**Background**

Owners of 4 t excavators change between buckets, breakers and grapples several times a day. Driving out two pins by hand is slow and injures fingers. They need a quick coupler: a unit that stays on the end of the arm and picks up each attachment by the two pins it already has.

**Goals**

- The driver picks up and releases from the seat. One step down to secure the attachment is accepted.
- A missed rear pin must show before anything is lifted.
- The attachment stays captive if a hose bursts or all pressure is lost.
- The grip takes up play as pins wear.
- Curling: 24 kN at bucket teeth 650 mm from the front attachment pin. Dumping: 65% of that. Knocks: 45 kN along the line of the attachment pins.

**Constraints**

- Machine side: arm and link 140 mm wide, 40 mm pins, 160 mm between pin centres.
- Attachment side: 40 mm pins at 160 to 172 mm centres, between ears at least 140 mm apart that rise up to 45 mm above the pin centres.
- Front attachment pin no more than 190 mm from the arm's pin, because distance costs breakout force.
- No wider than 300 mm, to follow a trenching bucket.
- Mass up to 40 kg.
- Oil at 21 MPa, 10 to 20 L/min, through two G1/4 ports. Hoses and switch belong to the machine.
- Mud, grit, rain and frost; greased by the driver.
- 1,000 a year, at a factory cost of about 700 euros.
- The maker is a welding and machining shop. It has no heavy press, and the budget covers one modest shaped tool.

# The design

**What the pins must carry**

1. Curling puts 24 kN × 650 mm = 15.6 kNm on the attachment. Over 160 mm centres that is 98 kN. With the 24 kN at right angles to it, I take 100 kN on the front jaw, and 65 kN on the rear lock when dumping. At the arm, 24 × (650 + 170) / 160 = 123 kN comes on the link's pin and up to 147 kN on the arm's pin.

**Fitting between the ears and around the arm**

2. The frame must go inside ears 140 mm apart, yet outside an arm 140 mm wide. One flat plate a side cannot do both. A plate with a step milled into it would start 48 mm thick. Left solid, even a 200 × 250 mm piece weighs 19 kg, and two take 38 of the 40 kg; milled down, much of that steel is paid for and thrown away. Bending the step needs a press we lack.

3. So each side is three 16 mm plates lapped and welded: cheek, packer and side plate. The cheeks measure 136 mm over their outer faces, 2 mm clear of each ear. Without the packer, the side plate's inner face would stand 68 mm from the middle plane, 2 mm into the arm. Most of the frame is laser cut from one thickness, which serves the cost aim and needs no dies.

4. Bosses of 62 mm pass through the side plates and set the arm gap at 141 mm. The jig places them, so plate tolerance does not matter. Each 40 mm top pin is held by an M10 bolt through its longer boss, so the machine's bushes turn on the pin and the bosses do not wear.

**Gripping two pins whose spacing varies**

5. The front pin enters a fixed jaw that opens forward. Two 16 mm cheek edges alone would bear 100 kN at 78 MPa. A 42CrMo4 liner between them widens the seat to 136 mm, or 18 MPa. The cheeks are 450 HB wear steel, because the rear pin also lies on their bare underside.

6. A hook swings backward under the rear pin and spreads the two pins apart, which seats the front one. I considered a sliding bar. It would need about 40 mm of travel, and guides that live in mud. The hook's throat is 107 mm from its pivot and the cylinder acts at 64 mm, so about 24 mm of stroke does the same.

7. The rear pin hangs within 8 mm of a line straight below the pivot, over the whole 160 to 172 mm range. A 65 kN downward pull therefore asks only about 65 × 8 / 64 = 8 kN of the cylinder.

8. The hook has two 17 mm claws, a hub and a web across its width, with a 66 mm fork for the 63 mm barrel. Milled from solid it starts as a 14 kg block. Built from plate, it has welds where the claws bend most. I spend the one tool on a wax die and cast it in 42CrMo4, hardened to 40 HRC.

**Holding without oil pressure from the machine**

9. The cylinder lies nearly flat between the upper and lower pins, which keeps the frame shallow. Its 50 mm bore gives 21 MPa × 1,963 mm² = 41 kN.

10. The knock sets the bore. 45 kN × 106.5 / 63.6 = 75 kN on the rod, or 38 MPa in the shut-in oil. A 45 mm bore would see 47 MPa, above the check valve's 420 bar rating. There is no relief valve on the locked side, since it would let the hook open under that knock.

11. A pilot-operated check valve sits in a block welded to the barrel, so no hose lies between it and the locked oil.

**Proving the lock by hand**

12. A 16 mm safety pin crosses the frame behind the pivot. The hook's head has a heel above that hole and a lobe below it. The pin enters only when the hook stands where attachment pins 158 to 174 mm apart would stop it. If the hook is short, the heel blocks the hole; if it has missed its pin and swung past, the lobe does.

13. If the oil is lost, the heel lands on the safety pin with the lip still under the attachment pin. If the driver unlocks with the pin in, 26 kN × 64 / 31 = about 54 kN reaches it: 134 MPa in double shear.

14. Nothing forces the driver to try the safety pin, and without a try a missed attachment pin goes unseen. So an M8 proximity switch in the left side plate feels for the safety pin, which from the right gets that far only past the hook. Until then a buzzer sounds in the cab. Its relay is held off by the switch, so a broken cable sounds it too. The pin's hole is 4 mm wider in front of the switch, or the steel round the switch's face could pass for the pin. Put in from the left, the safety pin would meet the switch before the hook and silence the buzzer wrongly. So 300 mm of wire rope must tie its handle to the right side plate: drawing the pin takes about 250 mm, reaching round to the left hole over 400 mm.

**How each family is made**

- Cheeks, packers, side plates: laser cut. Packer edges stand back or proud by about 7 mm, leaving ledges for 6 mm fillets.
- Cross plates: sawn flat bar, square ends.
- Jaw liner: turned from thick tube and milled open, with 4 mm weld bevels.
- Bosses, spacers, eyes, cylinder base: turned S355, which welds readily.
- Frame: preheated at the jaw, MAG welded in a jig, then drilled and reamed in line. No fit depends on a cut hole. In the left side plate the safety pin's hole is then milled wider, and the switch's hole tapped from the rear edge.
- Hook: investment cast, bored, hardened, honed. The pivot bore is drilled from solid.
- Straight pins: turned from tempered 42CrMo4, hardened, ground, zinc plated.
- Safety pin: bent and drilled soft, then hardened.
- Barrel: S355 tube, honed after its welding.
- Valve block: milled and drilled from S355 bar. Feed pipe: bent S355 tube.
- Rod, piston, gland: turned C45; the rod from hard-chromed bar.
- Bought: check valve, elbows, seals, guide rings, snap rings, nipples, bolts, nuts, R-clip, switch. In the box: buzzer, relay, cable, flow regulator.

**Order of assembly**

1. Set cheeks, spacers, cross plates and liner in the jig; add packers and side plates; weld.
2. Weld the bosses against a sleeve as long as the arm gap. Ream in line; mill and tap for the switch; paint with bores masked.
3. Weld barrel, base, eye, block and feed pipe. Machine the block, hone, deburr, flush. Weld the second eye to the rod.
4. Fit gland and piston to the rod, slide it in and screw the gland home. Fit valve and elbows. Test at 1.5 times working pressure.
5. Pin the rod's eye to the hook; fit the pin's snap rings and the nipples.
6. Lower hook and cylinder into the frame from above. Fit pivot pin, anchor pin and snap rings; grease.
7. Cycle on dummy pins and check holding with the supply vented.
8. Fit safety pin and clip. Turn the switch in, with threadlocker, until it touches the pin, then back one turn, which is 1 mm. Fit top pins and cross bolts.
9. Draw the safety pin and refit it to try the switch. Pack buzzer, relay, cable and flow regulator.

**Verdict on each target**

- Pick-up from the seat: met by layout. The open hook clears a pin at 160 mm centres by 4.5 mm.
- Release from the seat: missed. The driver must first step down and pull the safety pin. Does the buyer accept this second step down? Drawing the pin from the seat takes another cylinder and valve.
- Missed pin shows: missed if the safety pin is put in from the left, until its handle is tied to the right side plate; from the right met by layout, switch to be tested in mud. The lobe blocks the safety pin, and the buzzer sounds in the cab until that pin is in, which costs a cable.
- Captive without pressure: met by geometry, load to be tested. At 172 mm centres the attachment gains up to 14 mm of slack, and I estimate 80 kN on the safety pin when dumping. The knock would put 45 × 106.5 / 31 = 155 kN on it, or 385 MPa in double shear, so the pin's hardness and the hook's heel must first be settled by a sum that includes bending.
- Play taken up: met, with limits. At least 11 mm of stroke is spare, but at 172 mm centres the lobe blocks the safety pin after about 2 mm of wear.
- Curling and dumping loads: missed in fatigue; the rest to be tested. I estimate 335 MPa at the lap welds, where S355 yields at 355 MPa, and up to 365 MPa at the liner's weld, so their fatigue life at full breakout is finite. A cracked weld can drop the attachment, so the laps and the liner's weld must be strengthened to a fatigue sum, which has yet to show that the 6 kg in hand are enough.
- Knock: missed by the 20 mm pins; the rest to be tested. Barrel hoop stress is 182 MPa away from the port holes. At the base port a hole's usual factor of 2.5 makes that about 455 MPa, past the yield of S355, so the wall there needs a fatigue sum and, if that fails, more thickness. The 20 mm pins' bending is the point to watch. Taken as a beam, the rod's pin sees about 1,050 MPa, past its yield, and the anchor pin takes the same load. Both must be 25 mm, which brings that to 540 MPa but needs larger eyes, stouter claws round the rod's pin, and room for the eyes at the gland and the front cross plate.
- Machine and attachment interfaces: met; 141 mm arm gap, 136 mm over the cheeks. The packers start 54 mm above the front pin's centre, 48 mm with their weld, so ears that rise 45 mm fit below.
- Arm pin to front attachment pin: met, 170 mm of the 190 mm allowed.
- Width: met, 257 mm over the safety pin and its handle, against 300 mm.
- Mass: met as drawn, 34 of 40 kg; to be summed again with the stronger welds and 25 mm pins.
- Oil supply: ports met, two of G1/4; flow met by the sum, to be tested. The valve is rated for 20 L/min, but when the hook opens, 20 L/min into the rod end would drive 31 L/min back through the valve, at 27 m/s in the 5 mm passages. So a one-way flow regulator, set and sealed at 10 L/min, comes in the box and goes between the unlock hose and the machine's valve: 10 × 31 / 20 = 16 L/min returns.
- Mud and greasing: three nipples and a rod wiper; life to be tested. The small pins have no bushes, and the rear attachment pin wears the cheeks directly. Paint and zinc guard against rain; whether the seals stay tight and the safety pin still draws in frost is to be tested.
- Cost: not costed. Laser-cut plate and a single die serve it; making the cylinder here, the buzzer with its switch and the flow regulator work against it. Bought parts, steel and shop hours at 1,000 a year must be added up against the 700 euros before release.

The model that follows has neither the stronger welds, the 25 mm pins, the safety pin's wire rope nor the boxed buzzer, relay and flow regulator yet. These, the sums still owed above and the buyer's answer hold up its release.

The hook's web freezes late in the mould, so the first castings are to be X-rayed.

design.py (build123d, millimetres) builds the pieces and their assembly, and ends with product, the parts list, where each made piece names the folder of its shop programs. Its other words: bodies: what moves as one, the first standing still; joins: how the copies of a body hold; joints: a tree, each at 0 in the pose drawn; after: joints that move first; holds_by: the pair that keeps a setting, or hand, or load; loose: taken away before the rest moves; flexible: thin and springy; stops: copies that meet at the end of a range; loops: pins that close a linkage; order: each copy with the way it comes from, and how far; show: about six seconds of the product at work; stands: false if it is held, hung or bolted down; mounted: what a wall, door or bench holds; comes_out: pulls right out; bends: pressed aside as the other moves; part_of: the larger machine; in_place: wound, tied or threaded where it sits; carries: the load of its use; yearly: how many are made in a year; spec: the ratings, loads, sizes and flows of such a product.

FILE: design.py
"""Hydraulic pin-grabber quick coupler for a 4 t excavator."""
import math

from build123d import *


# Centres in side view (x rearward, z up). Pin diameter, centres and width are those of the excavator's arm and buckets;
# jaw and hook grip attachment pins of the same diameter, 160 to 172 apart.
PIN_D, PIN_CENTRES, ARM_W, ARM_PLAY = 40, 160, 140, 1
FRONT = Vector(0, 198)
REAR = FRONT + Vector(PIN_CENTRES, 0).rotate(Axis.Z, 11)
JAW, JAW_R = Vector(55, 37.5), PIN_D / 2 + 0.5
ANCHOR, PIVOT, SAFETY = Vector(54, 122.5), Vector(222, 161.5), Vector(253, 161.5)
WRIST = Vector(1, -64.5)  # the rod pin, from the pivot
ANCHOR_D, PIVOT_D, SAFETY_D, SAFETY_HOLE = 20, 25, 16, 16.5
PLAY, EDGE = 0.08, 0.5  # what comes off each ground pin; small chamfers
# The machine's 30 kN of breakout is 24 kN at teeth that stand 650 from the jaw; it dumps with 0.65 of that.
# A knock of 1.5 x 30 kN along the attachment's pins raises the pressure of the shut-in oil.
JAW_LOAD, HOOK_LOAD, KNOCK, HOLD_BAR = 100000, 65000, 45000, 380

# Frame: on each side a cheek, a packer and a side plate lie on each other; the weld beads are left out
PLATE, INSIDE = 16, 104
CHEEK_Y = INSIDE / 2
PACKER_Y, SIDE_Y, OUTER_Y = CHEEK_Y + PLATE, CHEEK_Y + 2 * PLATE, CHEEK_Y + 3 * PLATE
# The bosses pass through the side plates, so that the welding jig sets the arm's gap, whatever the plates' thickness
BOSS_D, BOSS_HOLE, BOSS_Y, BOSS_PROUD, LOCK_BOSS_PROUD = 62, 62.3, (ARM_W + ARM_PLAY) / 2, 14, 30
BOSS_L, LOCK_BOSS_L = OUTER_Y + BOSS_PROUD - BOSS_Y, OUTER_Y + LOCK_BOSS_PROUD - BOSS_Y
BOLT_D, BOLT_L, BOLT_HOLE, BOLT_FROM_END, BOLT_FLATS, NUT_H = 10, 80, 10.5, 11, 58, 8.4  # cross bolts of both lock bosses, flats and nuts
TOP_PINS = [(FRONT, 25), (REAR, -25)]  # centre, and lean of the cross bolt
CROSS_W, CROSS_PLATES = 40, [(Vector(44, 84), 15), (Vector(272, 127), -20)]  # middle and lean
LINER_T, LINER_LIP = 10, 9
LINER_D, LINER_TOP, LINER_PREP = 76, 2, 4  # its thick back, the end that meets the cross plate, and its weld bevels
EYE_D, EYE_L, SPACER_D = 32, 64, 34
SPACER_L = CHEEK_Y - EYE_L / 2 - 1

# Outlines: (x, z, radius) of each arc, anticlockwise; a negative radius is hollow
SIDE = [(24, 99.5, 2), (124, 17, -100), (269.5, 158.5, 22), (265, 208, 9), (252, 304, -80), (REAR.X, REAR.Y, 41), (51, 377, -140),
        (FRONT.X, FRONT.Y, 44), (-102, 49, -130)]
WINDOW = [(163, 157, 6), (161, 178, 6), (93, 172, 12), (91, 155, 18), (108, 216.5, 80)]
# The packer's edge stands about 7 off its neighbours' edges, for a fillet weld on both sides of each lap
CHEEK = [(33, 7.5, 7.5), (56, 70, 70), (172, 37, -50), (223, 124.5, 50), (258, 132, 33), (274, 180, 8), (191, 182, 6), (172, 142, -8),
         (113, 179.5, -55), (60, 145, 5), (8, 132, 3), (-122, 50, -150), (42, 72, 14), (JAW.X, JAW.Y, -JAW_R), (33, 9.5, 7.5)]
PACKER = [(31, 95, 3), (124, 17, -93), (273, 138, 8), (266, 187, 8), (184, 189, 6), (166, 147, -8), (108, 186.5, -55), (60, 139, 5), (16, 128, 3)]

# Pins; their snap rings to DIN 471, by shaft: groove diameter, lug height, recess diameter
PIN_PROUD, PIN_CHAMFER, CENTRE_D = 3, 1, 4
RINGS = {ANCHOR_D: (19, 4, 29), PIVOT_D: (23.9, 4.4, 35)}
RECESS, RING_T, GROOVE_W, RING_PLAY, RING_TURN = 5, 1.2, 1.3, 0.8, 235
TOP_PIN_L = 2 * OUTER_Y + BOSS_PROUD + PIN_PROUD + LOCK_BOSS_PROUD
SAFETY_PROUD, SAFETY_LEAD, DIMPLE_D, DIMPLE = 17, 2, 2.5, 2
SAFETY_L = 2 * OUTER_Y + SAFETY_PROUD
HANDLE_R, HANDLE_L = 32, 32  # the safety pin's bent handle
CLIP_FROM_END, CLIP_WIRE, CLIP_HOLE, CLIP_LEAN, CLIP_LEG = 11, 2, 2.2, -20, 12
NIPPLE_D, NIPPLE_L, BASE_NIPPLE, ROD_NIPPLE, HUB_NIPPLE = 6, 5.5, 90, -5, 75  # M6 grease nipples, each turned to where a gun reaches it
# The M8 switch enters square to the left side plate's rear edge and looks at the safety pin, whose hole is wider there,
# so that no steel stands in front of the switch's rim
SWITCH_D, SWITCH_L, SWITCH_END, SWITCH_GAP, SWITCH_TURN, SWITCH_ROOM = 8, 30, 2, 1, 20.4, 4
SWITCH_AT = SAFETY_D / 2 + SWITCH_GAP + SWITCH_L  # its outer end, from the safety pin's axis

# Hook, from its pivot: two claws joined by a hub and a web
CLAW_IN, CLAW_OUT, HUB_Y, HUB_D, OUTER_EDGE, ROOT = EYE_L / 2 + 1, 50, CHEEK_Y - 1, 40, 4.5, 2
# The lip runs on 10 past the middle of the throat, so that it stays under the attachment's pin when the heel lands on the safety pin
THROAT, BEVEL_W, BEVEL_DEPTH, TIP, TIP_R = Vector(6, -106.5), 6, 5, 16, 3
CLAW = [(-9, -129, 28), (0, -137, 18), (TIP, THROAT.Y - JAW_R - TIP_R, TIP_R), (THROAT.X, THROAT.Y, -JAW_R), (WRIST.X, WRIST.Y, 21),
        (0, 0, 20), (0, -103, 48)]
FORK, WEB_NOSE, WEB_ROOT = -110, Vector(1, -131), 6  # the web lies between the fork and the hollow
HOLLOW = [(-70, -122, 10), (-70, -170, 10), (40, -170, 10), (40, FORK, 10), (WEB_NOSE.X + 15, FORK, 10), (WEB_NOSE.X, WEB_NOSE.Y, -5)]
# The safety pin goes in only between two angles of the hook: at the first the heel lands on it, past the second the lobe covers its hole
HEEL_STOP, LOBE_STOP, HORN_R, HORN_OUT, NOTCH_R, HEAD_EDGE = -8, 0.5, 7, 4, SAFETY_D / 2 + 0.5, 1
LOBE, LOBE_SEAT, HEEL_SEAT, HEEL = [(SAFETY - PIVOT + Vector(out, side * (SAFETY_D / 2 + r))).rotate(Axis.Z, -stop) for stop, side, out, r in (
    (LOBE_STOP, -1, HORN_OUT, HORN_R), (LOBE_STOP, -1, 0, -NOTCH_R), (HEEL_STOP, 1, 0, -NOTCH_R), (HEEL_STOP, 1, HORN_OUT, HORN_R))]
HEAD = [(8, -14, 20), (LOBE.X, LOBE.Y, HORN_R), (LOBE_SEAT.X, LOBE_SEAT.Y, -NOTCH_R), (HEEL_SEAT.X, HEEL_SEAT.Y, -NOTCH_R),
        (HEEL.X, HEEL.Y, HORN_R), (19, 20, 18), (0, 0, 23)]

# Cylinder, 41 kN at 210 bar. Lengths run along its axis from the anchor pin
BAR, BORE, BARREL_D, ROD_D, STROKE, CLOSED = 210, 50, 63, 30, 36, 146
BASE_AT, BASE_T, SPIGOT, SPIGOT_D, WELD_PREP = 10, 10, 4, BORE + 0.7, 3
UNDERCUT_D, RUN_OUT, RAMP = BORE + 1, 19, 1.5  # the bore is relieved at the base, for the hone, and at the rod port, for the piston seal
PISTON_L, PISTON_D, NOSE_D, PISTON_NOSE, NUT_ROOM_D, NUT_ROOM = 30, 49.7, 42, 13, 34, 20.5
GLAND_L, GLAND_NOSE, GLAND_FIT, ROD_CLEAR, FLANGE, FLANGE_D = 36, 4, 49.92, ROD_D + 0.3, 5, 62
GLAND_THREAD, THREAD_L, PITCH, RELIEF, SPANNER_D, SPANNER_AT, SPANNER_DEPTH = 54, 12, 1.5, 3, 5, 23.5, 4
STUD_D, STUD_L, STUD_THREAD, STUD_PLAY, LOCK_NUT_H, ROD_SHORT = 16, 29.5, 21.5, 0.05, 16, 9
ROD_LEAD_D, ROD_LEAD = 27, 4  # the rod is of hard-chromed bar, 30 f7; the seals go on over a 20 degree cone to ISO 5597
BARREL_AT = BASE_AT + BASE_T
ROD_AT = BARREL_AT + SPIGOT + PISTON_L  # the rod's shoulder, drawn in
GLAND_AT = ROD_AT + STROKE
BARREL_L, ROD_L = GLAND_AT + GLAND_L - FLANGE - BARREL_AT, CLOSED - ROD_AT - ROD_SHORT
# Grooves (diameter, start, width), with the sections of ISO 7425 (piston seal), 5597 (rod seal), 6195 (wiper) and 10766 (guides),
# and O-rings (bore, cord)
PISTON_GUIDE, PISTON_SEAL, STUD_SEAL = (46.9, 15, 4), (39, 22, 4.2), (19.2, PISTON_L - 2.6, 2.6)
ROD_GUIDE, ROD_SEAL, WIPER, WIPER_MOUTH, GLAND_SEAL = (33.1, 5, 4), (38, 12, 6.3), (38, 22, 5), 35.5, (46, 7, 4.7)
FLARE_D, FLARE = 39, 7  # the wiper lies behind a flared mouth, which takes the weld of the rod's eye when the rod is drawn in
GLAND_RING, STUD_RING, VALVE_RING, BACK_UP = (46, 2.5), (15.5, 2), (17.3, 2.2), 1.4
SEAT_LEAD, SEAT_ANGLE, SEAT_EDGE = 1.2, 20, 0.3  # the piston goes over its O-ring with a lead-in to ISO 3601-2, both edges rounded
# Valve block: the lock port feeds the base end through the check valve; the unlock port opens that valve
# and feeds the rod end through the pipe. Heights are from the cylinder's axis
BLOCK_AT, BLOCK_L, BLOCK_W, BLOCK_FOOT, BLOCK_TOP = 41, 32, 55, 18, 74
VALVE_THREAD, VALVE_THREAD_L, VALVE_NECK, VALVE_HEAD, LEAD_IN = 20, 12, 18, 8, 1
CAVITY = [(21.5, 3), (VALVE_THREAD, 14.5), (VALVE_THREAD - PITCH, 22), (16, 36), (14, 45)]  # diameter, depth: O-ring seat, thread, its core, seal lands
LOCK_H, UNLOCK_H, PASSAGE, BASE_PORT, ROD_PORT = BLOCK_TOP - 31, BLOCK_TOP - 19, 5, 36.5, GLAND_AT + 2
PORTS = [(-1, LOCK_H), (1, UNLOCK_H)]  # side, height
PORT_D, PORT_PITCH, PORT_CORE, PORT_THREAD, PORT_DEPTH, PORT_L = 13.157, 1.337, 11.8, 12.5, 15, 10  # G1/4, ISO 228
SPOT_D, SPOT = 25, 0.5  # spot face to ISO 1179
ELBOW_OUT, ELBOW_LEAN = 22, 30  # the hoses leave midway between the arm's nose and the link's eye
PIPE_D, PIPE_WALL, PIPE_R, SOCKET_D, SOCKET = 8, 1.5, 16, 8.2, 3
PIPE_RUN, PIPE_DROP = ROD_PORT - BLOCK_AT - BLOCK_L / 2 + SOCKET, UNLOCK_H - BARREL_D / 2 + SOCKET

REACH = PIVOT + WRIST - ANCHOR
TILT = math.degrees(math.atan2(REACH.Y, REACH.X))
OUT = REACH.length - CLOSED  # how far the rod stands out
ON_FLOOR = (Align.CENTER, Align.CENTER, Align.MIN)
HANGING = (Align.CENTER, Align.CENTER, Align.MAX)


def tangent(first, second):
    """The ends of the straight line from one arc to the next."""
    (x, y, r), (u, v, s) = first, second
    angle = math.atan2(v - y, u - x) - math.acos((r - s) / math.hypot(u - x, v - y))
    normal = Vector(math.cos(angle), math.sin(angle))
    return Vector(x, y) + normal * r, Vector(u, v) + normal * s


def outline(arcs, closed=True):
    lines = [Line(*tangent(a, b)) for a, b in zip(arcs, arcs[1:] + arcs[:closed])]
    for before, after in zip(lines, lines[1:] + lines[:closed]):
        TangentArc(before @ 1, after @ 0, tangent=before % 1)


def face(arcs):
    with BuildSketch() as sketch:
        with BuildLine():
            outline(arcs)
        make_face()
    return sketch.sketch


def turned(points):
    """Revolves (diameter, z) points about z."""
    with BuildPart() as part:
        with BuildSketch(Plane.XZ):
            Polygon(*[(d / 2, z) for d, z in points], align=None)
        revolve()
    return part.part


def groove(sizes, land):
    d, start, width = sizes
    return [(land, start), (d, start), (d, start + width), (land, start + width)]


def centre_hole(z, inward):
    return turned([(0, z), (CENTRE_D, z), (0, z + inward * CENTRE_D / 2 / math.tan(math.radians(30)))])


def pipe_socket():
    """Ends in the drill's point."""
    return turned([(0, 0), (SOCKET_D, 0), (SOCKET_D, -SOCKET), (0, -SOCKET - 0.3 * SOCKET_D)])


def radial(angle, radius, z=0):
    """A plane on a round face about z, looking outward."""
    way = Vector(1, 0).rotate(Axis.Z, angle)
    return Plane(way * radius + Vector(0, 0, z), x_dir=(0, 0, 1), z_dir=way)


def pin_holes():
    for centre, d in ((ANCHOR, ANCHOR_D), (PIVOT, PIVOT_D), (SAFETY, SAFETY_HOLE)):
        with Locations(centre):
            Hole(d / 2)


def make_cheek(arcs=CHEEK):
    with BuildPart() as cheek:
        extrude(face(arcs), PLATE, dir=(0, 0, 1))
        pin_holes()
    return cheek.part


def make_packer():
    return make_cheek(PACKER)


def make_side_plate(recess_z):
    with BuildPart() as plate:
        extrude(face(SIDE) - face(WINDOW), PLATE, dir=(0, 0, 1))
        pin_holes()
        with Locations(FRONT, REAR):
            Hole(BOSS_HOLE / 2)
        for centre, d in ((ANCHOR, ANCHOR_D), (PIVOT, PIVOT_D)):
            with Locations(centre + Vector(0, 0, recess_z)):
                Cylinder(RINGS[d][2] / 2, RECESS, align=ON_FLOOR, mode=Mode.SUBTRACT)
    return plate.part


def make_left_side_plate():
    with BuildPart() as plate:
        add(make_side_plate(PLATE - RECESS))
        with Locations(SAFETY + Vector(SWITCH_ROOM, 0).rotate(Axis.Z, SWITCH_TURN)):
            Hole(SAFETY_HOLE / 2)
        with Locations(Pos(SAFETY.X, SAFETY.Y, PLATE / 2) * radial(SWITCH_TURN, SWITCH_AT).location):
            Hole(SWITCH_D / 2, SWITCH_AT)
    return plate.part


def make_right_side_plate():
    return make_side_plate(0)


def make_boss(length=BOSS_L):
    with BuildPart() as boss:
        Cylinder(BOSS_D / 2, length, align=ON_FLOOR)
        Hole(PIN_D / 2)
        chamfer(boss.edges().filter_by(GeomType.CIRCLE), EDGE)
    return boss.part


def make_lock_boss():
    with BuildPart() as boss:
        add(make_boss(LOCK_BOSS_L))
        with Locations([radial(angle, BOLT_FLATS / 2, LOCK_BOSS_L) for angle in (0, 180)]):
            Box(4 * BOLT_FROM_END, BOSS_D, BOSS_D - BOLT_FLATS, align=ON_FLOOR, mode=Mode.SUBTRACT)
        with Locations(radial(0, BOSS_D / 2, LOCK_BOSS_L - BOLT_FROM_END)):
            Hole(BOLT_HOLE / 2, BOSS_D)
    return boss.part


def make_spacer():
    with BuildPart() as spacer:
        Cylinder(SPACER_D / 2, SPACER_L, align=ON_FLOOR)
        Hole(ANCHOR_D / 2)
        chamfer(spacer.faces().sort_by(Axis.Z)[-1].edges(), EDGE)
    return spacer.part


def make_cross_plate():
    with BuildPart() as plate:
        Box(PLATE, CROSS_W, INSIDE, align=ON_FLOOR)
    return plate.part


def make_liner():
    with BuildPart() as liner:
        Cylinder(LINER_D / 2, INSIDE, align=ON_FLOOR)
        Hole(JAW_R)
        chamfer(liner.edges().filter_by(GeomType.CIRCLE), LINER_PREP)
        with BuildSketch():
            Polygon((-LINER_LIP, -JAW_R), (-LINER_LIP, -JAW_R - LINER_T), (LINER_D, -JAW_R - LINER_T), (LINER_D, LINER_D), (LINER_TOP, LINER_D),
                    (LINER_TOP, 0), (0, 0), (0, -JAW_R), align=None)
        extrude(amount=INSIDE, mode=Mode.INTERSECT)
    return liner.part


def rounded_prism(arcs, half, edge):
    with BuildPart() as prism:
        extrude(face(arcs), half, both=True)
        fillet(prism.faces().filter_by(Plane.XY).edges(), edge)
    return prism.part


def make_hook_casting():
    with BuildPart() as hook:
        add(rounded_prism(CLAW, CLAW_OUT, OUTER_EDGE))
        with Locations(Plane(THROAT + Vector(0, 0, CLAW_OUT)), -Plane(THROAT - Vector(0, 0, CLAW_OUT))):
            Cone(JAW_R - 1, JAW_R + BEVEL_W, BEVEL_DEPTH, align=HANGING, mode=Mode.SUBTRACT)
        add(rounded_prism(HEAD, HUB_Y, HEAD_EDGE))
        with BuildSketch(Plane.YZ):  # the fork, in which the barrel lies when the hook is open
            SlotOverall(-2 * FORK, 2 * CLAW_IN)
        extrude(amount=INSIDE, both=True, mode=Mode.SUBTRACT)
        add(rounded_prism(HOLLOW, CLAW_IN, WEB_ROOT), mode=Mode.SUBTRACT)
        Cylinder(HUB_D / 2, 2 * CLAW_IN)
        fillet([e for e in hook.edges().filter_by(GeomType.CIRCLE) if e.is_closed], ROOT)
    return hook.part


def make_hook():
    with BuildPart() as hook:
        add(make_hook_casting())
        Hole(PIVOT_D / 2)
        with Locations(Plane(WRIST + Vector(0, 0, CLAW_OUT)), -Plane(WRIST - Vector(0, 0, CLAW_OUT))):
            CounterBoreHole(ANCHOR_D / 2, RINGS[ANCHOR_D][2] / 2, RECESS, CLAW_OUT)
        floors = [f for f in hook.faces().filter_by(Plane.XY) if abs(abs(f.center().Z) - CLAW_OUT + RECESS) < 0.01]
        fillet([f.outer_wire().edge() for f in floors], EDGE)
        with Locations(radial(HUB_NIPPLE, HUB_D / 2)):
            Hole(NIPPLE_D / 2, HUB_D / 2)
    return hook.part


def plain_pin(d, length):
    with BuildPart() as pin:
        Cylinder((d - PLAY) / 2, length)
        chamfer(pin.edges().filter_by(GeomType.CIRCLE), PIN_CHAMFER)
        add([centre_hole(-length / 2, 1), centre_hole(length / 2, -1)], mode=Mode.SUBTRACT)
    return pin.part


def make_top_pin():
    with BuildPart() as pin:
        add(plain_pin(PIN_D, TOP_PIN_L))
        with Locations(Plane.YZ * Pos(0, BOLT_FROM_END - TOP_PIN_L / 2)):
            Hole(BOLT_HOLE / 2)
    return pin.part


def ring_seat(half):
    """Where the groove begins, from the middle of a pin of this half length."""
    return half - RECESS + RING_PLAY


def grooved_pin(d, half):
    with BuildPart() as pin:
        add(plain_pin(d, 2 * half))
        for start in (ring_seat(half), -ring_seat(half) - GROOVE_W):
            add(turned(groove((RINGS[d][0], start, GROOVE_W), d)), mode=Mode.SUBTRACT)
    return pin.part


def make_anchor_pin():
    return grooved_pin(ANCHOR_D, OUTER_Y)


def make_pivot_pin():
    return grooved_pin(PIVOT_D, OUTER_Y)


def make_rod_pin():
    return grooved_pin(ANCHOR_D, CLAW_OUT)


def make_safety_pin():
    with BuildPart() as pin:
        with BuildLine(Plane.YZ):
            shank = Line((0, 0), (0, -SAFETY_L))
            bend = JernArc((0, -SAFETY_L), (0, -1), HANDLE_R, -90)
            Line((-HANDLE_R, -SAFETY_L - HANDLE_R), (-HANDLE_R - HANDLE_L, -SAFETY_L - HANDLE_R))
        with BuildSketch():
            Circle(SAFETY_D / 2)
        sweep()
        chamfer(pin.faces().filter_by(GeomType.PLANE).edges(), SAFETY_LEAD)
        Hole(DIMPLE_D / 2, DIMPLE)
        with Locations((0, 0, -CLIP_FROM_END)):
            Cylinder(CLIP_HOLE / 2, SAFETY_D + 1, rotation=(90, 0, 0), mode=Mode.SUBTRACT)
    return pin.part


def make_eye():
    with BuildPart() as eye:
        Cylinder(EYE_D / 2, EYE_L)
        Hole(ANCHOR_D / 2)
        chamfer(eye.edges().filter_by(GeomType.CIRCLE), EDGE)
        with Locations(radial(0, EYE_D / 2)):
            Hole(NIPPLE_D / 2, EYE_D / 2)
    return eye.part


def make_base():
    with BuildPart() as base:
        add(turned([(0, 0), (BARREL_D, 0), (BARREL_D, BASE_T - WELD_PREP), (BARREL_D - 2 * WELD_PREP, BASE_T), (SPIGOT_D, BASE_T),
                    (SPIGOT_D, BASE_T + SPIGOT), (0, BASE_T + SPIGOT)]))
        with Locations((0, 0, -BASE_AT)):  # saddle for the eye
            Cylinder(EYE_D / 2, BARREL_D + 2, rotation=(90, 0, 0), mode=Mode.SUBTRACT)
    return base.part


def port_undercut():
    near, far = ROD_PORT - BARREL_AT + (PASSAGE + 1) / 2, ROD_PORT - BARREL_AT - (PASSAGE + 1) / 2
    return [(BORE, near + RAMP), (UNDERCUT_D, near), (UNDERCUT_D, far), (BORE, far - RAMP)]


def barrel_mouth():
    """From the mouth inward: thread, its relief, the seals' lead-in."""
    thread, relief, mouth = BARREL_L - THREAD_L, BARREL_L - THREAD_L - RELIEF, GLAND_THREAD + 0.4
    return [(GLAND_THREAD, BARREL_L), (GLAND_THREAD, thread), (mouth, thread), (mouth, relief), (GLAND_THREAD - 1.6, relief), (BORE, relief - 3)]

def make_barrel():
    with BuildPart() as barrel:
        add(turned([(BARREL_D - 2 * WELD_PREP, 0), (BARREL_D, WELD_PREP), (BARREL_D, BARREL_L), *barrel_mouth(), *port_undercut(),
                    (BORE, RUN_OUT + RAMP), (UNDERCUT_D, RUN_OUT), (UNDERCUT_D, 0)]))
        with Locations(radial(0, BARREL_D / 2, BASE_PORT - BARREL_AT)):
            Hole(PASSAGE / 2, BARREL_D / 2)
        with Locations(radial(0, BARREL_D / 2, ROD_PORT - BARREL_AT)):
            Hole(PASSAGE / 2, BARREL_D / 2)
            add(pipe_socket(), mode=Mode.SUBTRACT)
    return barrel.part


def lead_ins():
    """Diameter and depth of each bore that one of the valve's O-rings enters."""
    return [(CAVITY[0][0], 0), *[(d, step) for (_, step), (d, _) in zip(CAVITY[2:], CAVITY[3:])]]


def port_planes():
    """On the spot faces, looking outward; x is the way of the hose."""
    way = Vector(0, 0, 1).rotate(Axis.Y, -ELBOW_LEAN)
    return [Plane((0, side * (BLOCK_W / 2 - SPOT), height), x_dir=way, z_dir=(0, side, 0)) for side, height in PORTS]


def make_valve_block():
    with BuildPart() as block:
        with Locations((0, 0, BLOCK_FOOT)):
            Box(BLOCK_L, BLOCK_W, BLOCK_TOP - BLOCK_FOOT, align=ON_FLOOR)
        Cylinder(BARREL_D / 2, BLOCK_L, rotation=(0, 90, 0), mode=Mode.SUBTRACT)
        with Locations((0, 0, BLOCK_TOP)):
            for d, depth in CAVITY:
                Hole(d / 2, depth)
        for d, step in lead_ins():
            with Locations((0, 0, BLOCK_TOP - step)):
                Cone(d / 2, d / 2 + LEAD_IN * math.tan(math.radians(30)), LEAD_IN, align=HANGING, mode=Mode.SUBTRACT)
        with Locations(port_planes()):
            Cylinder(SPOT_D / 2, SPOT, align=ON_FLOOR, mode=Mode.SUBTRACT)
            Hole(PORT_D / 2, PORT_THREAD)
            CounterBoreHole(PASSAGE / 2, PORT_CORE / 2, PORT_DEPTH, BLOCK_W / 2 - SPOT)
        with Locations(Plane((BLOCK_L / 2, 0, UNLOCK_H), z_dir=(1, 0, 0))):
            Hole(PASSAGE / 2, BLOCK_L / 2)
            add(pipe_socket(), mode=Mode.SUBTRACT)
    return block.part

def make_feed_pipe():
    with BuildPart() as pipe:
        with BuildLine(Plane.XZ):
            FilletPolyline((0, 0), (PIPE_RUN, 0), (PIPE_RUN, -PIPE_DROP), radius=PIPE_R)
        with BuildSketch(Plane.YZ):
            Circle(PIPE_D / 2)
            Circle(PIPE_D / 2 - PIPE_WALL, mode=Mode.SUBTRACT)
        sweep()
    return pipe.part


def o_ring_seat():
    """From the piston's face inward: lead-in, land, floor."""
    d, floor, _ = STUD_SEAL
    return [(d + 2 * SEAT_LEAD * math.tan(math.radians(SEAT_ANGLE)), PISTON_L), (d, PISTON_L - SEAT_LEAD), (d, floor), (STUD_D, floor)]


def make_piston():
    profile = [(NUT_ROOM_D, 0), (NOSE_D, 0), (NOSE_D, PISTON_NOSE), (PISTON_D, PISTON_NOSE), *groove(PISTON_GUIDE, PISTON_D),
               *groove(PISTON_SEAL, PISTON_D), (PISTON_D, PISTON_L), *o_ring_seat(), (STUD_D, NUT_ROOM), (NUT_ROOM_D, NUT_ROOM)]
    with BuildPart() as piston:
        with BuildSketch(Plane.XZ) as section:
            Polygon(*[(d / 2, z) for d, z in profile], align=None)
            fillet([section.vertices().sort_by_distance((d / 2, z))[0] for d, z in o_ring_seat()[:2]], SEAT_EDGE)
        revolve()
    return piston.part


def gland_outside():
    """From the nose outward: the O-ring's land, thread, its relief, flange."""
    flange = GLAND_L - FLANGE
    thread, relief = flange - THREAD_L - 1, GLAND_THREAD - 2.2
    return [(NOSE_D, 0), (NOSE_D, GLAND_NOSE), (GLAND_FIT, GLAND_NOSE), *groove(GLAND_SEAL, GLAND_FIT), (GLAND_FIT, thread - 1),
            (GLAND_THREAD - 2, thread - 1), (GLAND_THREAD, thread), (GLAND_THREAD, flange - RELIEF), (relief, flange - RELIEF), (relief, flange),
            (FLANGE_D, flange), (FLANGE_D, GLAND_L)]


def make_gland():
    inside = [(ROD_CLEAR, 0), *groove(ROD_GUIDE, ROD_CLEAR), *groove(ROD_SEAL, ROD_CLEAR), *groove(WIPER, ROD_CLEAR)[:3],
              groove(WIPER, WIPER_MOUTH)[3], (WIPER_MOUTH, GLAND_L - FLARE), (FLARE_D, GLAND_L)]
    with BuildPart() as gland:
        add(turned(gland_outside() + inside[::-1]))
        with Locations((0, 0, GLAND_L)), PolarLocations(SPANNER_AT, 2):
            Hole(SPANNER_D / 2, SPANNER_DEPTH)
    return gland.part


def rod_profile():
    """From the stud's tip: thread, relief, piston seat, the seals' lead-in, the chromed length."""
    thread, relief, seat = STUD_THREAD - STUD_L, STUD_D - 2.3, STUD_D - STUD_PLAY
    return [(STUD_D - 2, -STUD_L), (STUD_D, 1 - STUD_L), (STUD_D, thread), (relief, thread), (relief, thread + RELIEF), (seat, thread + RELIEF),
            (seat, 0), (ROD_LEAD_D, 0), (ROD_D, ROD_LEAD), (ROD_D, ROD_L)]


def make_rod():
    with BuildPart() as rod:
        add(turned([(0, -STUD_L), *rod_profile(), (0, ROD_L)]))
        with Locations((0, 0, CLOSED - ROD_AT)):  # saddle for the eye
            Cylinder(EYE_D / 2, EYE_L, rotation=(90, 0, 0), mode=Mode.SUBTRACT)
    return rod.part


# Bought parts
def hexagon(flats, height):
    with BuildPart() as part:
        with BuildSketch():
            RegularPolygon(flats / 2, 6, major_radius=False)
        extrude(amount=height)
    return part.part


def make_bolt():
    with BuildPart() as bolt:
        add(hexagon(16, 6.4))
        Cylinder(BOLT_D / 2, BOLT_L, align=HANGING)
    return bolt.part


def make_nut(d=BOLT_D, flats=16, height=NUT_H):
    with BuildPart() as nut:
        add(hexagon(flats, height))
        Hole(d / 2)
    return nut.part


def make_snap_ring(shaft):
    seat, lug, _ = RINGS[shaft]
    with BuildPart() as ring:
        with BuildSketch():
            with Locations((-0.5, 0)):
                Circle(seat / 2 + 2.3)
            with Locations((seat / 2 + lug / 2 - 0.5, 0)), GridLocations(1, 6, 1, 2):
                Circle(lug / 2)
                Circle(1, mode=Mode.SUBTRACT)
            Circle(seat / 2, mode=Mode.SUBTRACT)
            Rectangle(shaft, 2.5, align=(Align.MIN, Align.CENTER), mode=Mode.SUBTRACT)
        extrude(amount=RING_T)
    return ring.part


def make_clip():
    hump = (SAFETY_D + CLIP_WIRE) / 2 - 0.2  # springs against the pin
    with BuildPart() as clip:
        with BuildLine():
            outline([(0, CLIP_LEG, 0), (-3.5, -15.5, -3.5), (-4.4, -10, 2), (0, 0, -hump), (-9.2, 5.9, 2), (-8.5, CLIP_LEG, 0)], closed=False)
        with BuildSketch(Plane.XZ.offset(-CLIP_LEG)):
            Circle(CLIP_WIRE / 2)
        sweep()
    return clip.part


def make_nipple():
    with BuildPart() as nipple:
        add(turned([(0, -NIPPLE_L), (NIPPLE_D, -NIPPLE_L), (NIPPLE_D, 0), (4.5, 3), (4.5, 6), (6.5, 7.5), (4, 10), (0, 10)]))
        add(hexagon(7, 3))
        with Locations((0, 0, 8)):
            Hole(1, 8 + NIPPLE_L)
    return nipple.part


def make_pin_switch():
    """Looks down; its cable, not drawn, leaves at the origin."""
    return turned([(0, -SWITCH_L), (SWITCH_D, -SWITCH_L), (SWITCH_D, -SWITCH_END), (5, -SWITCH_END), (5, 0), (0, 0)])


def make_check_valve():
    neck = -CAVITY[0][1]
    with BuildPart() as valve:
        add(turned([(0, 0), (VALVE_NECK, 0), (VALVE_NECK, neck), (VALVE_THREAD, neck), (VALVE_THREAD, -VALVE_THREAD_L), (13, -VALVE_THREAD_L), (13, -23),
                    (15.96, -23), (15.96, -28), (11, -28), (11, -36), (13.96, -36), (13.96, -41), (PASSAGE, -41), (PASSAGE, -28), (0, -28)]))
        add(hexagon(27, VALVE_HEAD))
        with Locations(Plane.XZ * Pos(0, LOCK_H - BLOCK_TOP)):
            Hole(2)
    return valve.part


def make_elbow():
    with BuildPart() as elbow:
        add(hexagon(19, 7))
        with Locations((0, 0, -PORT_L)):
            Cylinder(PORT_D / 2, PORT_L + ELBOW_OUT + 7, align=ON_FLOOR)
        with Locations(Plane.YZ * Pos(0, ELBOW_OUT)):
            Cylinder(5.5, 22, align=ON_FLOOR)
            Cylinder(2.2, 22, align=ON_FLOOR, mode=Mode.SUBTRACT)
        with Locations((0, 0, ELBOW_OUT + 2)):
            Hole(PASSAGE / 2 - 0.2, ELBOW_OUT + 2 + PORT_L)
    return elbow.part


def make_seal(sizes, lip):
    """Sits on its groove's floor; its lip is drawn as moulded."""
    d, _, width = sizes
    back = lip + (d - lip) / 4
    return turned([(d, 0.2), (d, width - 0.2), (back, width - 0.2), (lip, width * 0.6), (lip, width * 0.4), (back, 0.2)])


def make_guide(sizes, face_d):
    d, _, width = sizes
    return turned(groove((d, 0.1, width - 0.2), face_d))


def make_back_up_ring():
    return turned(groove((GLAND_SEAL[0], 0, BACK_UP), BORE))


def make_o_ring(bore, cord):
    return Torus((bore + cord) / 2, cord / 2)


def at(centre, y, turn=0):
    """A place in side view; the piece's z points to the left side, -y."""
    return Location((centre.X, y, centre.Y), (90, 0, turn))


FLIP = Rot(180, 0, 0)
CYLINDER = at(ANCHOR, 0, TILT) * Rot(-90, 0, 0)  # x along the rod, z up


def along(length):
    """A place on the cylinder's axis; the piece's z points along the rod, its x up."""
    return CYLINDER * Plane((length, 0, 0), x_dir=(0, 0, 1), z_dir=(1, 0, 0)).location


BLOCK = CYLINDER * Pos(BLOCK_AT, 0, 0)
PISTON_AT = BARREL_AT + SPIGOT + OUT
EYES = [at(ANCHOR, 0, BASE_NIPPLE), at(PIVOT + WRIST, 0, ROD_NIPPLE)]
BACK_UP_AT = GLAND_AT + GLAND_SEAL[1] + GLAND_SEAL[2] - BACK_UP
BOLTS = [at(c, BOSS_Y + LOCK_BOSS_L - BOLT_FROM_END, lean) * Rot(-90, 0, 0) for c, lean in TOP_PINS]


def rings(centre, half):
    return [at(centre, side * (ring_seat(half) + GROOVE_W / 2) + RING_T / 2, RING_TURN) for side in (-1, 1)]


if __name__ == "__main__":
    cheek, packer, boss, lock_boss, spacer = make_cheek(), make_packer(), make_boss(), make_lock_boss(), make_spacer()
    cross_plate, top_pin, eye = make_cross_plate(), make_top_pin(), make_eye()
    nipple, elbow, bolt, nut = make_nipple(), make_elbow(), make_bolt(), make_nut()
    ring_20, ring_25 = make_snap_ring(ANCHOR_D), make_snap_ring(PIVOT_D)
    origin = Vector()
    assembly = Compound(children=[
        *[at(origin, y) * cheek for y in (-CHEEK_Y, PACKER_Y)],  # Cheek
        *[at(origin, y) * packer for y in (-PACKER_Y, SIDE_Y)],  # Packer
        at(origin, -SIDE_Y) * make_left_side_plate(),  # Left side plate-1
        at(origin, OUTER_Y) * make_right_side_plate(),  # Right side plate-1
        *[at(c, -BOSS_Y) * boss for c in (FRONT, REAR)],  # Boss
        *[at(c, BOSS_Y, 90 + lean) * FLIP * lock_boss for c, lean in TOP_PINS],  # Lock boss
        *[place * spacer for place in (at(ANCHOR, -CHEEK_Y) * FLIP, at(ANCHOR, CHEEK_Y))],  # Spacer
        *[at(c, CHEEK_Y, lean) * cross_plate for c, lean in CROSS_PLATES],  # Cross plate
        at(JAW, CHEEK_Y) * make_liner(),  # Jaw liner-1
        *[at(c, BOSS_Y + LOCK_BOSS_L - TOP_PIN_L / 2, 90 + lean) * top_pin for c, lean in TOP_PINS],  # Top pin
        *[place * Pos(0, 0, BOLT_FLATS / 2) * bolt for place in BOLTS],  # Cross bolt
        *[place * Pos(0, 0, -BOLT_FLATS / 2 - n * NUT_H) * nut for n in (1, 2) for place in BOLTS],  # Nut
        at(PIVOT, 0) * make_hook(),  # Hook-1
        at(PIVOT, 0) * make_pivot_pin(),  # Pivot pin-1
        at(ANCHOR, 0) * make_anchor_pin(),  # Anchor pin-1
        at(PIVOT + WRIST, 0) * make_rod_pin(),  # Rod pin-1
        *[place * ring_20 for place in rings(ANCHOR, OUTER_Y) + rings(PIVOT + WRIST, CLAW_OUT)],  # Snap ring 20
        *[place * ring_25 for place in rings(PIVOT, OUTER_Y)],  # Snap ring 25
        at(SAFETY, -OUTER_Y - SAFETY_PROUD, CLIP_LEAN) * make_safety_pin(),  # Safety pin-1
        at(SAFETY, -OUTER_Y - SAFETY_PROUD + CLIP_FROM_END, CLIP_LEAN) * make_clip(),  # R-clip-1
        at(SAFETY, -SIDE_Y - PLATE / 2) * radial(SWITCH_TURN, SWITCH_AT).location * make_pin_switch(),  # Pin switch-1
        *[place * eye for place in EYES],  # Eye
        *[place * radial(0, EYE_D / 2).location * nipple for place in EYES],  # Grease nipple
        at(PIVOT, 0) * radial(HUB_NIPPLE, HUB_D / 2).location * nipple,  # Grease nipple-3
        along(BASE_AT) * make_base(),  # Cylinder base-1
        along(BARREL_AT) * make_barrel(),  # Barrel-1
        BLOCK * make_valve_block(),  # Valve block-1
        BLOCK * Pos(BLOCK_L / 2 - SOCKET, 0, UNLOCK_H) * make_feed_pipe(),  # Feed pipe-1
        BLOCK * Pos(0, 0, BLOCK_TOP) * make_check_valve(),  # Check valve-1
        BLOCK * Pos(0, 0, BLOCK_TOP - CAVITY[0][1] / 2) * make_o_ring(*VALVE_RING),  # Valve O-ring-1
        *[BLOCK * port.location * elbow for port in port_planes()],  # Elbow
        along(GLAND_AT) * make_gland(),  # Gland-1
        along(BACK_UP_AT - (GLAND_SEAL[2] - BACK_UP) / 2) * make_o_ring(*GLAND_RING),  # Gland O-ring-1
        along(BACK_UP_AT) * make_back_up_ring(),  # Back-up ring-1
        along(GLAND_AT + ROD_GUIDE[1]) * make_guide(ROD_GUIDE, ROD_D + 0.06),  # Rod guide ring-1
        along(GLAND_AT + ROD_SEAL[1]) * make_seal(ROD_SEAL, ROD_D - 1.4),  # Rod seal-1
        along(GLAND_AT + WIPER[1]) * make_seal(WIPER, ROD_D - 1.2),  # Wiper-1
        along(ROD_AT + OUT) * make_rod(),  # Piston rod-1
        along(PISTON_AT) * make_piston(),  # Piston-1
        along(PISTON_AT + NUT_ROOM - LOCK_NUT_H) * make_nut(STUD_D, 24, LOCK_NUT_H),  # Piston nut-1
        along(PISTON_AT + STUD_SEAL[1] + STUD_SEAL[2] / 2) * make_o_ring(*STUD_RING),  # Piston O-ring-1
        along(PISTON_AT + PISTON_GUIDE[1]) * make_guide(PISTON_GUIDE, BORE - 0.06),  # Piston guide ring-1
        along(PISTON_AT + PISTON_SEAL[1]) * make_seal(PISTON_SEAL, BORE + 1.8),  # Piston seal-1
    ])


def made(name, material, finish):
    return {name: {"folder": name.lower().replace(" ", "_"), "material": material, "finish": finish}}


def thread(d, pitch, length, neck=0):
    return [{"male": True, "d": d, "pitch": pitch, "from": [0, 0, -neck], "to": [0, 0, -length]}]


def point(centre, y=0):
    return [centre.X, y, centre.Y]


def heading(angle):
    return point(Vector(1, 0).rotate(Axis.Z, angle))


def weld(piece, *others):
    return [[piece, other, "weld"] for other in others]


def put(*copies, way, travel):
    return {"put": list(copies), "from": way, "travel": travel}


S355, WEAR, C45, CRMO, PAINT = "structural steel S355", "wear steel 450 HB", "steel C45", "alloy steel 42CrMo4", "black paint"
LEFT, RIGHT, UP, DOWN = [0, -1, 0], [0, 1, 0], [0, 0, 1], [0, 0, -1]
OUTWARD, INWARD, ABOVE, CLIP_OFF = heading(TILT), heading(TILT + 180), heading(TILT + 90), heading(CLIP_LEAN - 90)
CLIP_OUT, PIN_OUT = 30, SAFETY_L + 5
UNPINNED = {"clip": CLIP_OUT, "safety pin": PIN_OUT}

product = {
    "name": "Excavator quick coupler",
    "yearly": 1000,
    "pieces": {
        **{k: v for name in ("Packer", "Left side plate", "Right side plate", "Boss", "Lock boss", "Spacer", "Cross plate",
                             "Eye", "Cylinder base", "Barrel", "Valve block", "Feed pipe") for k, v in made(name, S355, PAINT).items()},
        **made("Cheek", WEAR, PAINT),
        **made("Jaw liner", CRMO, PAINT),
        **made("Hook", CRMO, PAINT),
        **{k: v for name in ("Top pin", "Pivot pin", "Anchor pin", "Rod pin", "Safety pin") for k, v in made(name, CRMO, "zinc steel").items()},
        **made("Piston rod", C45, "chrome"),
        **made("Piston", C45, "steel"),
        **made("Gland", C45, PAINT),
        "Cross bolt": {"bought": f"ISO4017 M{BOLT_D}x{BOLT_L}"},
        "Nut": {"bought": f"ISO4032 M{BOLT_D}"},
        "Piston nut": {"bought": f"all-metal lock nut DIN 980 V M{STUD_D}x{PITCH}", "material": "steel", "finish": "steel",
                       "threads": [{"male": False, "d": STUD_D, "pitch": PITCH, "from": [0, 0, 0], "to": [0, 0, LOCK_NUT_H]}]},
        "Snap ring 20": {"bought": "circlip DIN 471 20 x 1.2", "material": "spring steel", "finish": "blackened steel", "flexible": True},
        "Snap ring 25": {"bought": "circlip DIN 471 25 x 1.2", "material": "spring steel", "finish": "blackened steel", "flexible": True},
        "R-clip": {"bought": "R-clip 2 mm for a 16 mm pin", "material": "spring steel", "finish": "zinc steel", "flexible": True},
        "Grease nipple": {"bought": "grease nipple DIN 71412 A M6", "material": "steel", "finish": "zinc steel", "threads": thread(NIPPLE_D, 1, NIPPLE_L)},
        "Pin switch": {"bought": "inductive proximity switch M8x1, 30 long, flush, 3 mm range, with cable", "material": "steel", "finish": "steel",
                       "threads": thread(SWITCH_D, 1, SWITCH_L - 4, SWITCH_END + 1)},
        "Check valve": {"bought": "pilot-operated check valve cartridge M20x1.5, 3:1, 420 bar, 20 L/min", "material": "steel", "finish": "zinc steel",
                        "threads": thread(VALVE_THREAD, PITCH, VALVE_THREAD_L, CAVITY[0][1])},
        "Elbow": {"bought": "adjustable hydraulic elbow G1/4 with seal, 350 bar", "material": "steel", "finish": "zinc steel",
                  "threads": thread(PORT_D, PORT_PITCH, PORT_L)},
        "Gland O-ring": {"bought": "ORING {}x{}".format(*GLAND_RING), "material": "rubber NBR"},
        "Back-up ring": {"bought": "back-up ring 46 x 50 x 1.4, scarf cut", "material": "PTFE", "finish": "white plastic", "flexible": True},
        "Valve O-ring": {"bought": "ORING {}x{}".format(*VALVE_RING), "material": "rubber NBR"},  # 90 Shore
        "Piston O-ring": {"bought": "ORING {}x{}".format(*STUD_RING), "material": "rubber NBR"},
        "Piston seal": {"bought": "piston seal 50 x 39 x 4.2, polyurethane", "material": "TPU", "finish": "blue plastic"},
        "Rod seal": {"bought": "rod seal 30 x 38 x 6.3, polyurethane", "material": "TPU", "finish": "blue plastic"},
        "Wiper": {"bought": "wiper seal 30 x 38 x 5, NBR", "material": "rubber NBR", "finish": "black rubber"},
        "Piston guide ring": {"bought": "split guide ring 4 x 1.55 for bore 50, phenolic fabric laminate", "material": "bakelite", "finish": "brown plastic", "flexible": True},
        "Rod guide ring": {"bought": "split guide ring 4 x 1.55 for rod 30, phenolic fabric laminate", "material": "bakelite", "finish": "brown plastic", "flexible": True},
    },
    "bodies": {  # pivot, anchor and rod pin are free to turn in their holes
        "frame": [],
        "hook": ["Hook-1", "Grease nipple-3", "Rod pin-1", "Snap ring 20-3", "Snap ring 20-4"],
        "barrel": ["Eye-1", "Grease nipple-1", "Cylinder base-1", "Barrel-1", "Valve block-1", "Feed pipe-1", "Check valve-1", "Elbow-1", "Elbow-2",
                   "Valve O-ring-1", "Gland-1", "Gland O-ring-1", "Back-up ring-1", "Rod guide ring-1", "Rod seal-1", "Wiper-1"],
        "rod": ["Eye-2", "Grease nipple-2", "Piston rod-1", "Piston-1", "Piston nut-1", "Piston O-ring-1", "Piston guide ring-1", "Piston seal-1"],
        "safety pin": ["Safety pin-1"],
        "clip": ["R-clip-1"],
    },

    # MAG fillet welds of 6 mm all round, with 690 MPa wire at the jaw; the liner's bevels are filled, and dressed flush in the seat.
    # The feed pipe is TIG welded
    "joins": [
        *weld("Cheek-1", "Packer-1", "Spacer-1", "Cross plate-1", "Cross plate-2", "Jaw liner-1"),
        *weld("Cheek-2", "Packer-2", "Spacer-2", "Cross plate-1", "Cross plate-2", "Jaw liner-1"),
        *weld("Jaw liner-1", "Cross plate-1"),
        *weld("Left side plate-1", "Packer-1", "Boss-1", "Boss-2"),
        *weld("Right side plate-1", "Packer-2", "Lock boss-1", "Lock boss-2"),
        *weld("Cylinder base-1", "Eye-1", "Barrel-1"),
        *weld("Barrel-1", "Valve block-1", "Feed pipe-1"),
        *weld("Valve block-1", "Feed pipe-1"),
        *weld("Piston rod-1", "Eye-2"),
        ["Gland-1", "Barrel-1", "glue"],  # threadlocker
        *[[f"Snap ring {d}-{n}", pin, "snap"] for d, first, pin in ((20, 1, "Anchor pin-1"), (20, 3, "Rod pin-1"), (25, 1, "Pivot pin-1"))
          for n in (first, first + 1)],
    ],
    "joints": [
        # The clip is sprung onto the safety pin, not loose on the frame, and the two can turn together
        {"name": "clip", "type": "slide", "on": "frame", "moves": "clip", "at": point(SAFETY, -OUTER_Y - SAFETY_PROUD + CLIP_FROM_END),
         "axis": CLIP_OFF, "range": [0, CLIP_OUT], "loose": True},
        {"name": "safety pin", "type": "slide", "on": "frame", "moves": "safety pin", "at": point(SAFETY), "axis": RIGHT,
         "range": [0, PIN_OUT], "comes_out": True, "after": {"clip": CLIP_OUT}},
        {"name": "hook", "type": "hinge", "on": "frame", "moves": "hook", "at": point(PIVOT), "axis": LEFT,
         "range": [-22.3, 10.2], "after": UNPINNED},
        # The barrel rocks only as the stroke makes it, from -0.3 to 0.9 degrees
        {"name": "rock", "type": "hinge", "on": "frame", "moves": "barrel", "at": point(ANCHOR), "axis": LEFT},
        # The seal's friction holds only the hook's weight: oil shut in by the check valve holds it against the load
        {"name": "stroke", "type": "slide", "on": "barrel", "moves": "rod", "at": point(ANCHOR), "axis": OUTWARD,
         "range": [-OUT, STROKE - OUT], "after": UNPINNED, "holds_by": ["Piston seal-1", "Barrel-1"]},
    ],
    "loops": [{"between": ["rod", "hook"], "at": point(PIVOT + WRIST), "axis": LEFT}],
    "stops": [{"joint": "stroke", "at": -OUT, "between": ["Piston-1", "Cylinder base-1"]},
              {"joint": "stroke", "at": STROKE - OUT, "between": ["Piston-1", "Gland-1"]}],
    "bends": [["R-clip-1", "Safety pin-1"]],
    "order": [
        # Plates and spacers are threaded on two mandrels through their pilot holes; the liner lies on a dummy pin
        {"put": ["Cheek-2"]},
        put("Spacer-2", "Cross plate-1", "Cross plate-2", way=LEFT, travel=30),
        put("Jaw liner-1", way=LEFT, travel=120),
        {"group": "left cheek", "steps": [{"put": ["Cheek-1"]}, put("Spacer-1", way=RIGHT, travel=30)]},
        put("@left cheek", way=LEFT, travel=40),
        put("Packer-1", way=LEFT, travel=30),
        put("Packer-2", way=RIGHT, travel=30),
        put("Left side plate-1", way=LEFT, travel=30),
        put("Right side plate-1", way=RIGHT, travel=30),
        # When the laps have cooled, each pair of bosses is welded on one mandrel, clamped against a sleeve as long as the arm's gap
        put("Boss-1", "Boss-2", way=LEFT, travel=40),
        put("Lock boss-1", "Lock boss-2", way=RIGHT, travel=40),

        # The welded frame is now drilled and reamed in line from the left, in one clamping, then milled and tapped for the switch, and painted
        {"group": "drive", "steps": [
            {"put": ["Barrel-1"]},
            put("Cylinder base-1", way=INWARD, travel=30),
            put("Eye-1", way=INWARD, travel=30),
            {"group": "block", "steps": [{"put": ["Valve block-1"]}, put("Feed pipe-1", way=OUTWARD, travel=20)]},
            put("@block", way=ABOVE, travel=30),  # then the block is machined, the bore honed, and all passages deburred and flushed
            {"group": "rod", "steps": [
                {"put": ["Piston rod-1"]},
                put("Eye-2", way=OUTWARD, travel=30),
                {"group": "gland", "steps": [
                    {"put": ["Gland-1"]},
                    put("Rod seal-1", way=INWARD, travel=30),  # folded to a kidney shape to pass the bore
                    put("Wiper-1", way=OUTWARD, travel=20),
                    {"put": ["Rod guide ring-1"], "in_place": "opened"},  # its ends lapped, to pass the bore
                    {"put": ["Back-up ring-1"], "in_place": "opened"},
                    put("Gland O-ring-1", way=INWARD, travel=30)]},
                put("@gland", way=INWARD, travel=90),
                put("Piston O-ring-1", way=INWARD, travel=40),  # oiled, over a fitting sleeve that covers the stud's thread and relief
                {"group": "piston", "steps": [
                    {"put": ["Piston-1"]},
                    {"put": ["Piston guide ring-1"], "in_place": "opened"},
                    put("Piston seal-1", way=OUTWARD, travel=30)]},
                put("@piston", way=INWARD, travel=50),
                put("Piston nut-1", way=INWARD, travel=30)]},
            put("@rod", way=OUTWARD, travel=100),
            {"group": "valve", "steps": [{"put": ["Check valve-1"]}, put("Valve O-ring-1", way=heading(TILT - 90), travel=50)]},
            put("@valve", way=ABOVE, travel=60),
            put("Elbow-1", way=LEFT, travel=30),
            put("Elbow-2", way=RIGHT, travel=30),  # then the cylinder is tested at 1.5 times its working pressure
            put("Hook-1", way=OUTWARD, travel=90),
            put("Rod pin-1", way=LEFT, travel=110),
            put("Snap ring 20-3", way=LEFT, travel=20),
            put("Snap ring 20-4", way=RIGHT, travel=20),
            *[put(f"Grease nipple-{n}", way=heading(a), travel=15) for n, a in enumerate((BASE_NIPPLE, ROD_NIPPLE, HUB_NIPPLE), 1)]]},
        put("@drive", way=UP, travel=280),
        put("Pivot pin-1", "Anchor pin-1", way=LEFT, travel=220),
        put("Snap ring 20-1", "Snap ring 25-1", way=LEFT, travel=20),
        put("Snap ring 20-2", "Snap ring 25-2", way=RIGHT, travel=20),
        put("Safety pin-1", way=RIGHT, travel=240),
        put("R-clip-1", way=CLIP_OFF, travel=CLIP_OUT),
        put("Pin switch-1", way=heading(SWITCH_TURN), travel=40),  # until it touches the safety pin, then back one turn
        put("Top pin-1", "Top pin-2", way=RIGHT, travel=260),
        *[put(copy, way=heading(lean + side), travel=90) for n, (_, lean) in enumerate(TOP_PINS, 1)
          for copy, side in ((f"Cross bolt-{n}", 90), (f"Nut-{n}", -90), (f"Nut-{n + 2}", -90))],
    ],
    "show": [
        {"move": {"clip": CLIP_OUT}, "seconds": 0.5}, {"move": {"safety pin": PIN_OUT}, "seconds": 1},
        {"move": {"stroke": -OUT}, "seconds": 1.2}, {"move": {"stroke": STROKE - OUT}, "seconds": 1.4}, {"move": {"stroke": 0}, "seconds": 0.5},
        {"move": {"safety pin": 0}, "seconds": 1}, {"move": {"clip": 0}, "seconds": 0.5},
    ],
    "stands": False, "mounted": ["Top pin-1", "Top pin-2"], "part_of": "4 t excavator",
    "carries": [{"on": ["Jaw liner-1"], "newtons": JAW_LOAD}],
    "spec": {
        "work": [{"drive": "stroke", "by": "fluid", "out": "hook", "travel": 32, "newtons": 2000000, "rated": round(BAR / 10 * math.pi * BORE**2 / 4)}],
        "loads": [{"in": "Barrel-1", "bar": HOLD_BAR},
                  {"on": "Hook-1", "newtons": HOOK_LOAD, "way": DOWN, "at": point(PIVOT + THROAT - Vector(0, JAW_R), CLAW_IN + 8)},
                  {"on": "Hook-1", "newtons": KNOCK, "way": heading(180), "at": point(PIVOT + THROAT - Vector(JAW_R, 0), CLAW_IN + 8)}],
        "flows": [{"of": "hydraulic oil", "bar": BAR, "in": list((BLOCK * Pos(0, y, h)).position), "out": list(along(to).position + Vector(0, BORE / 2 - 2, 0)), "bore": 3}
                  for y, h, to in ((-BLOCK_W / 2, LOCK_H, BASE_PORT), (BLOCK_W / 2, UNLOCK_H, ROD_PORT))],
        "mates": [["Valve block-1", "G1/4"]],
        "size": [335, 257, 270], "grams": 34000,
    },
}
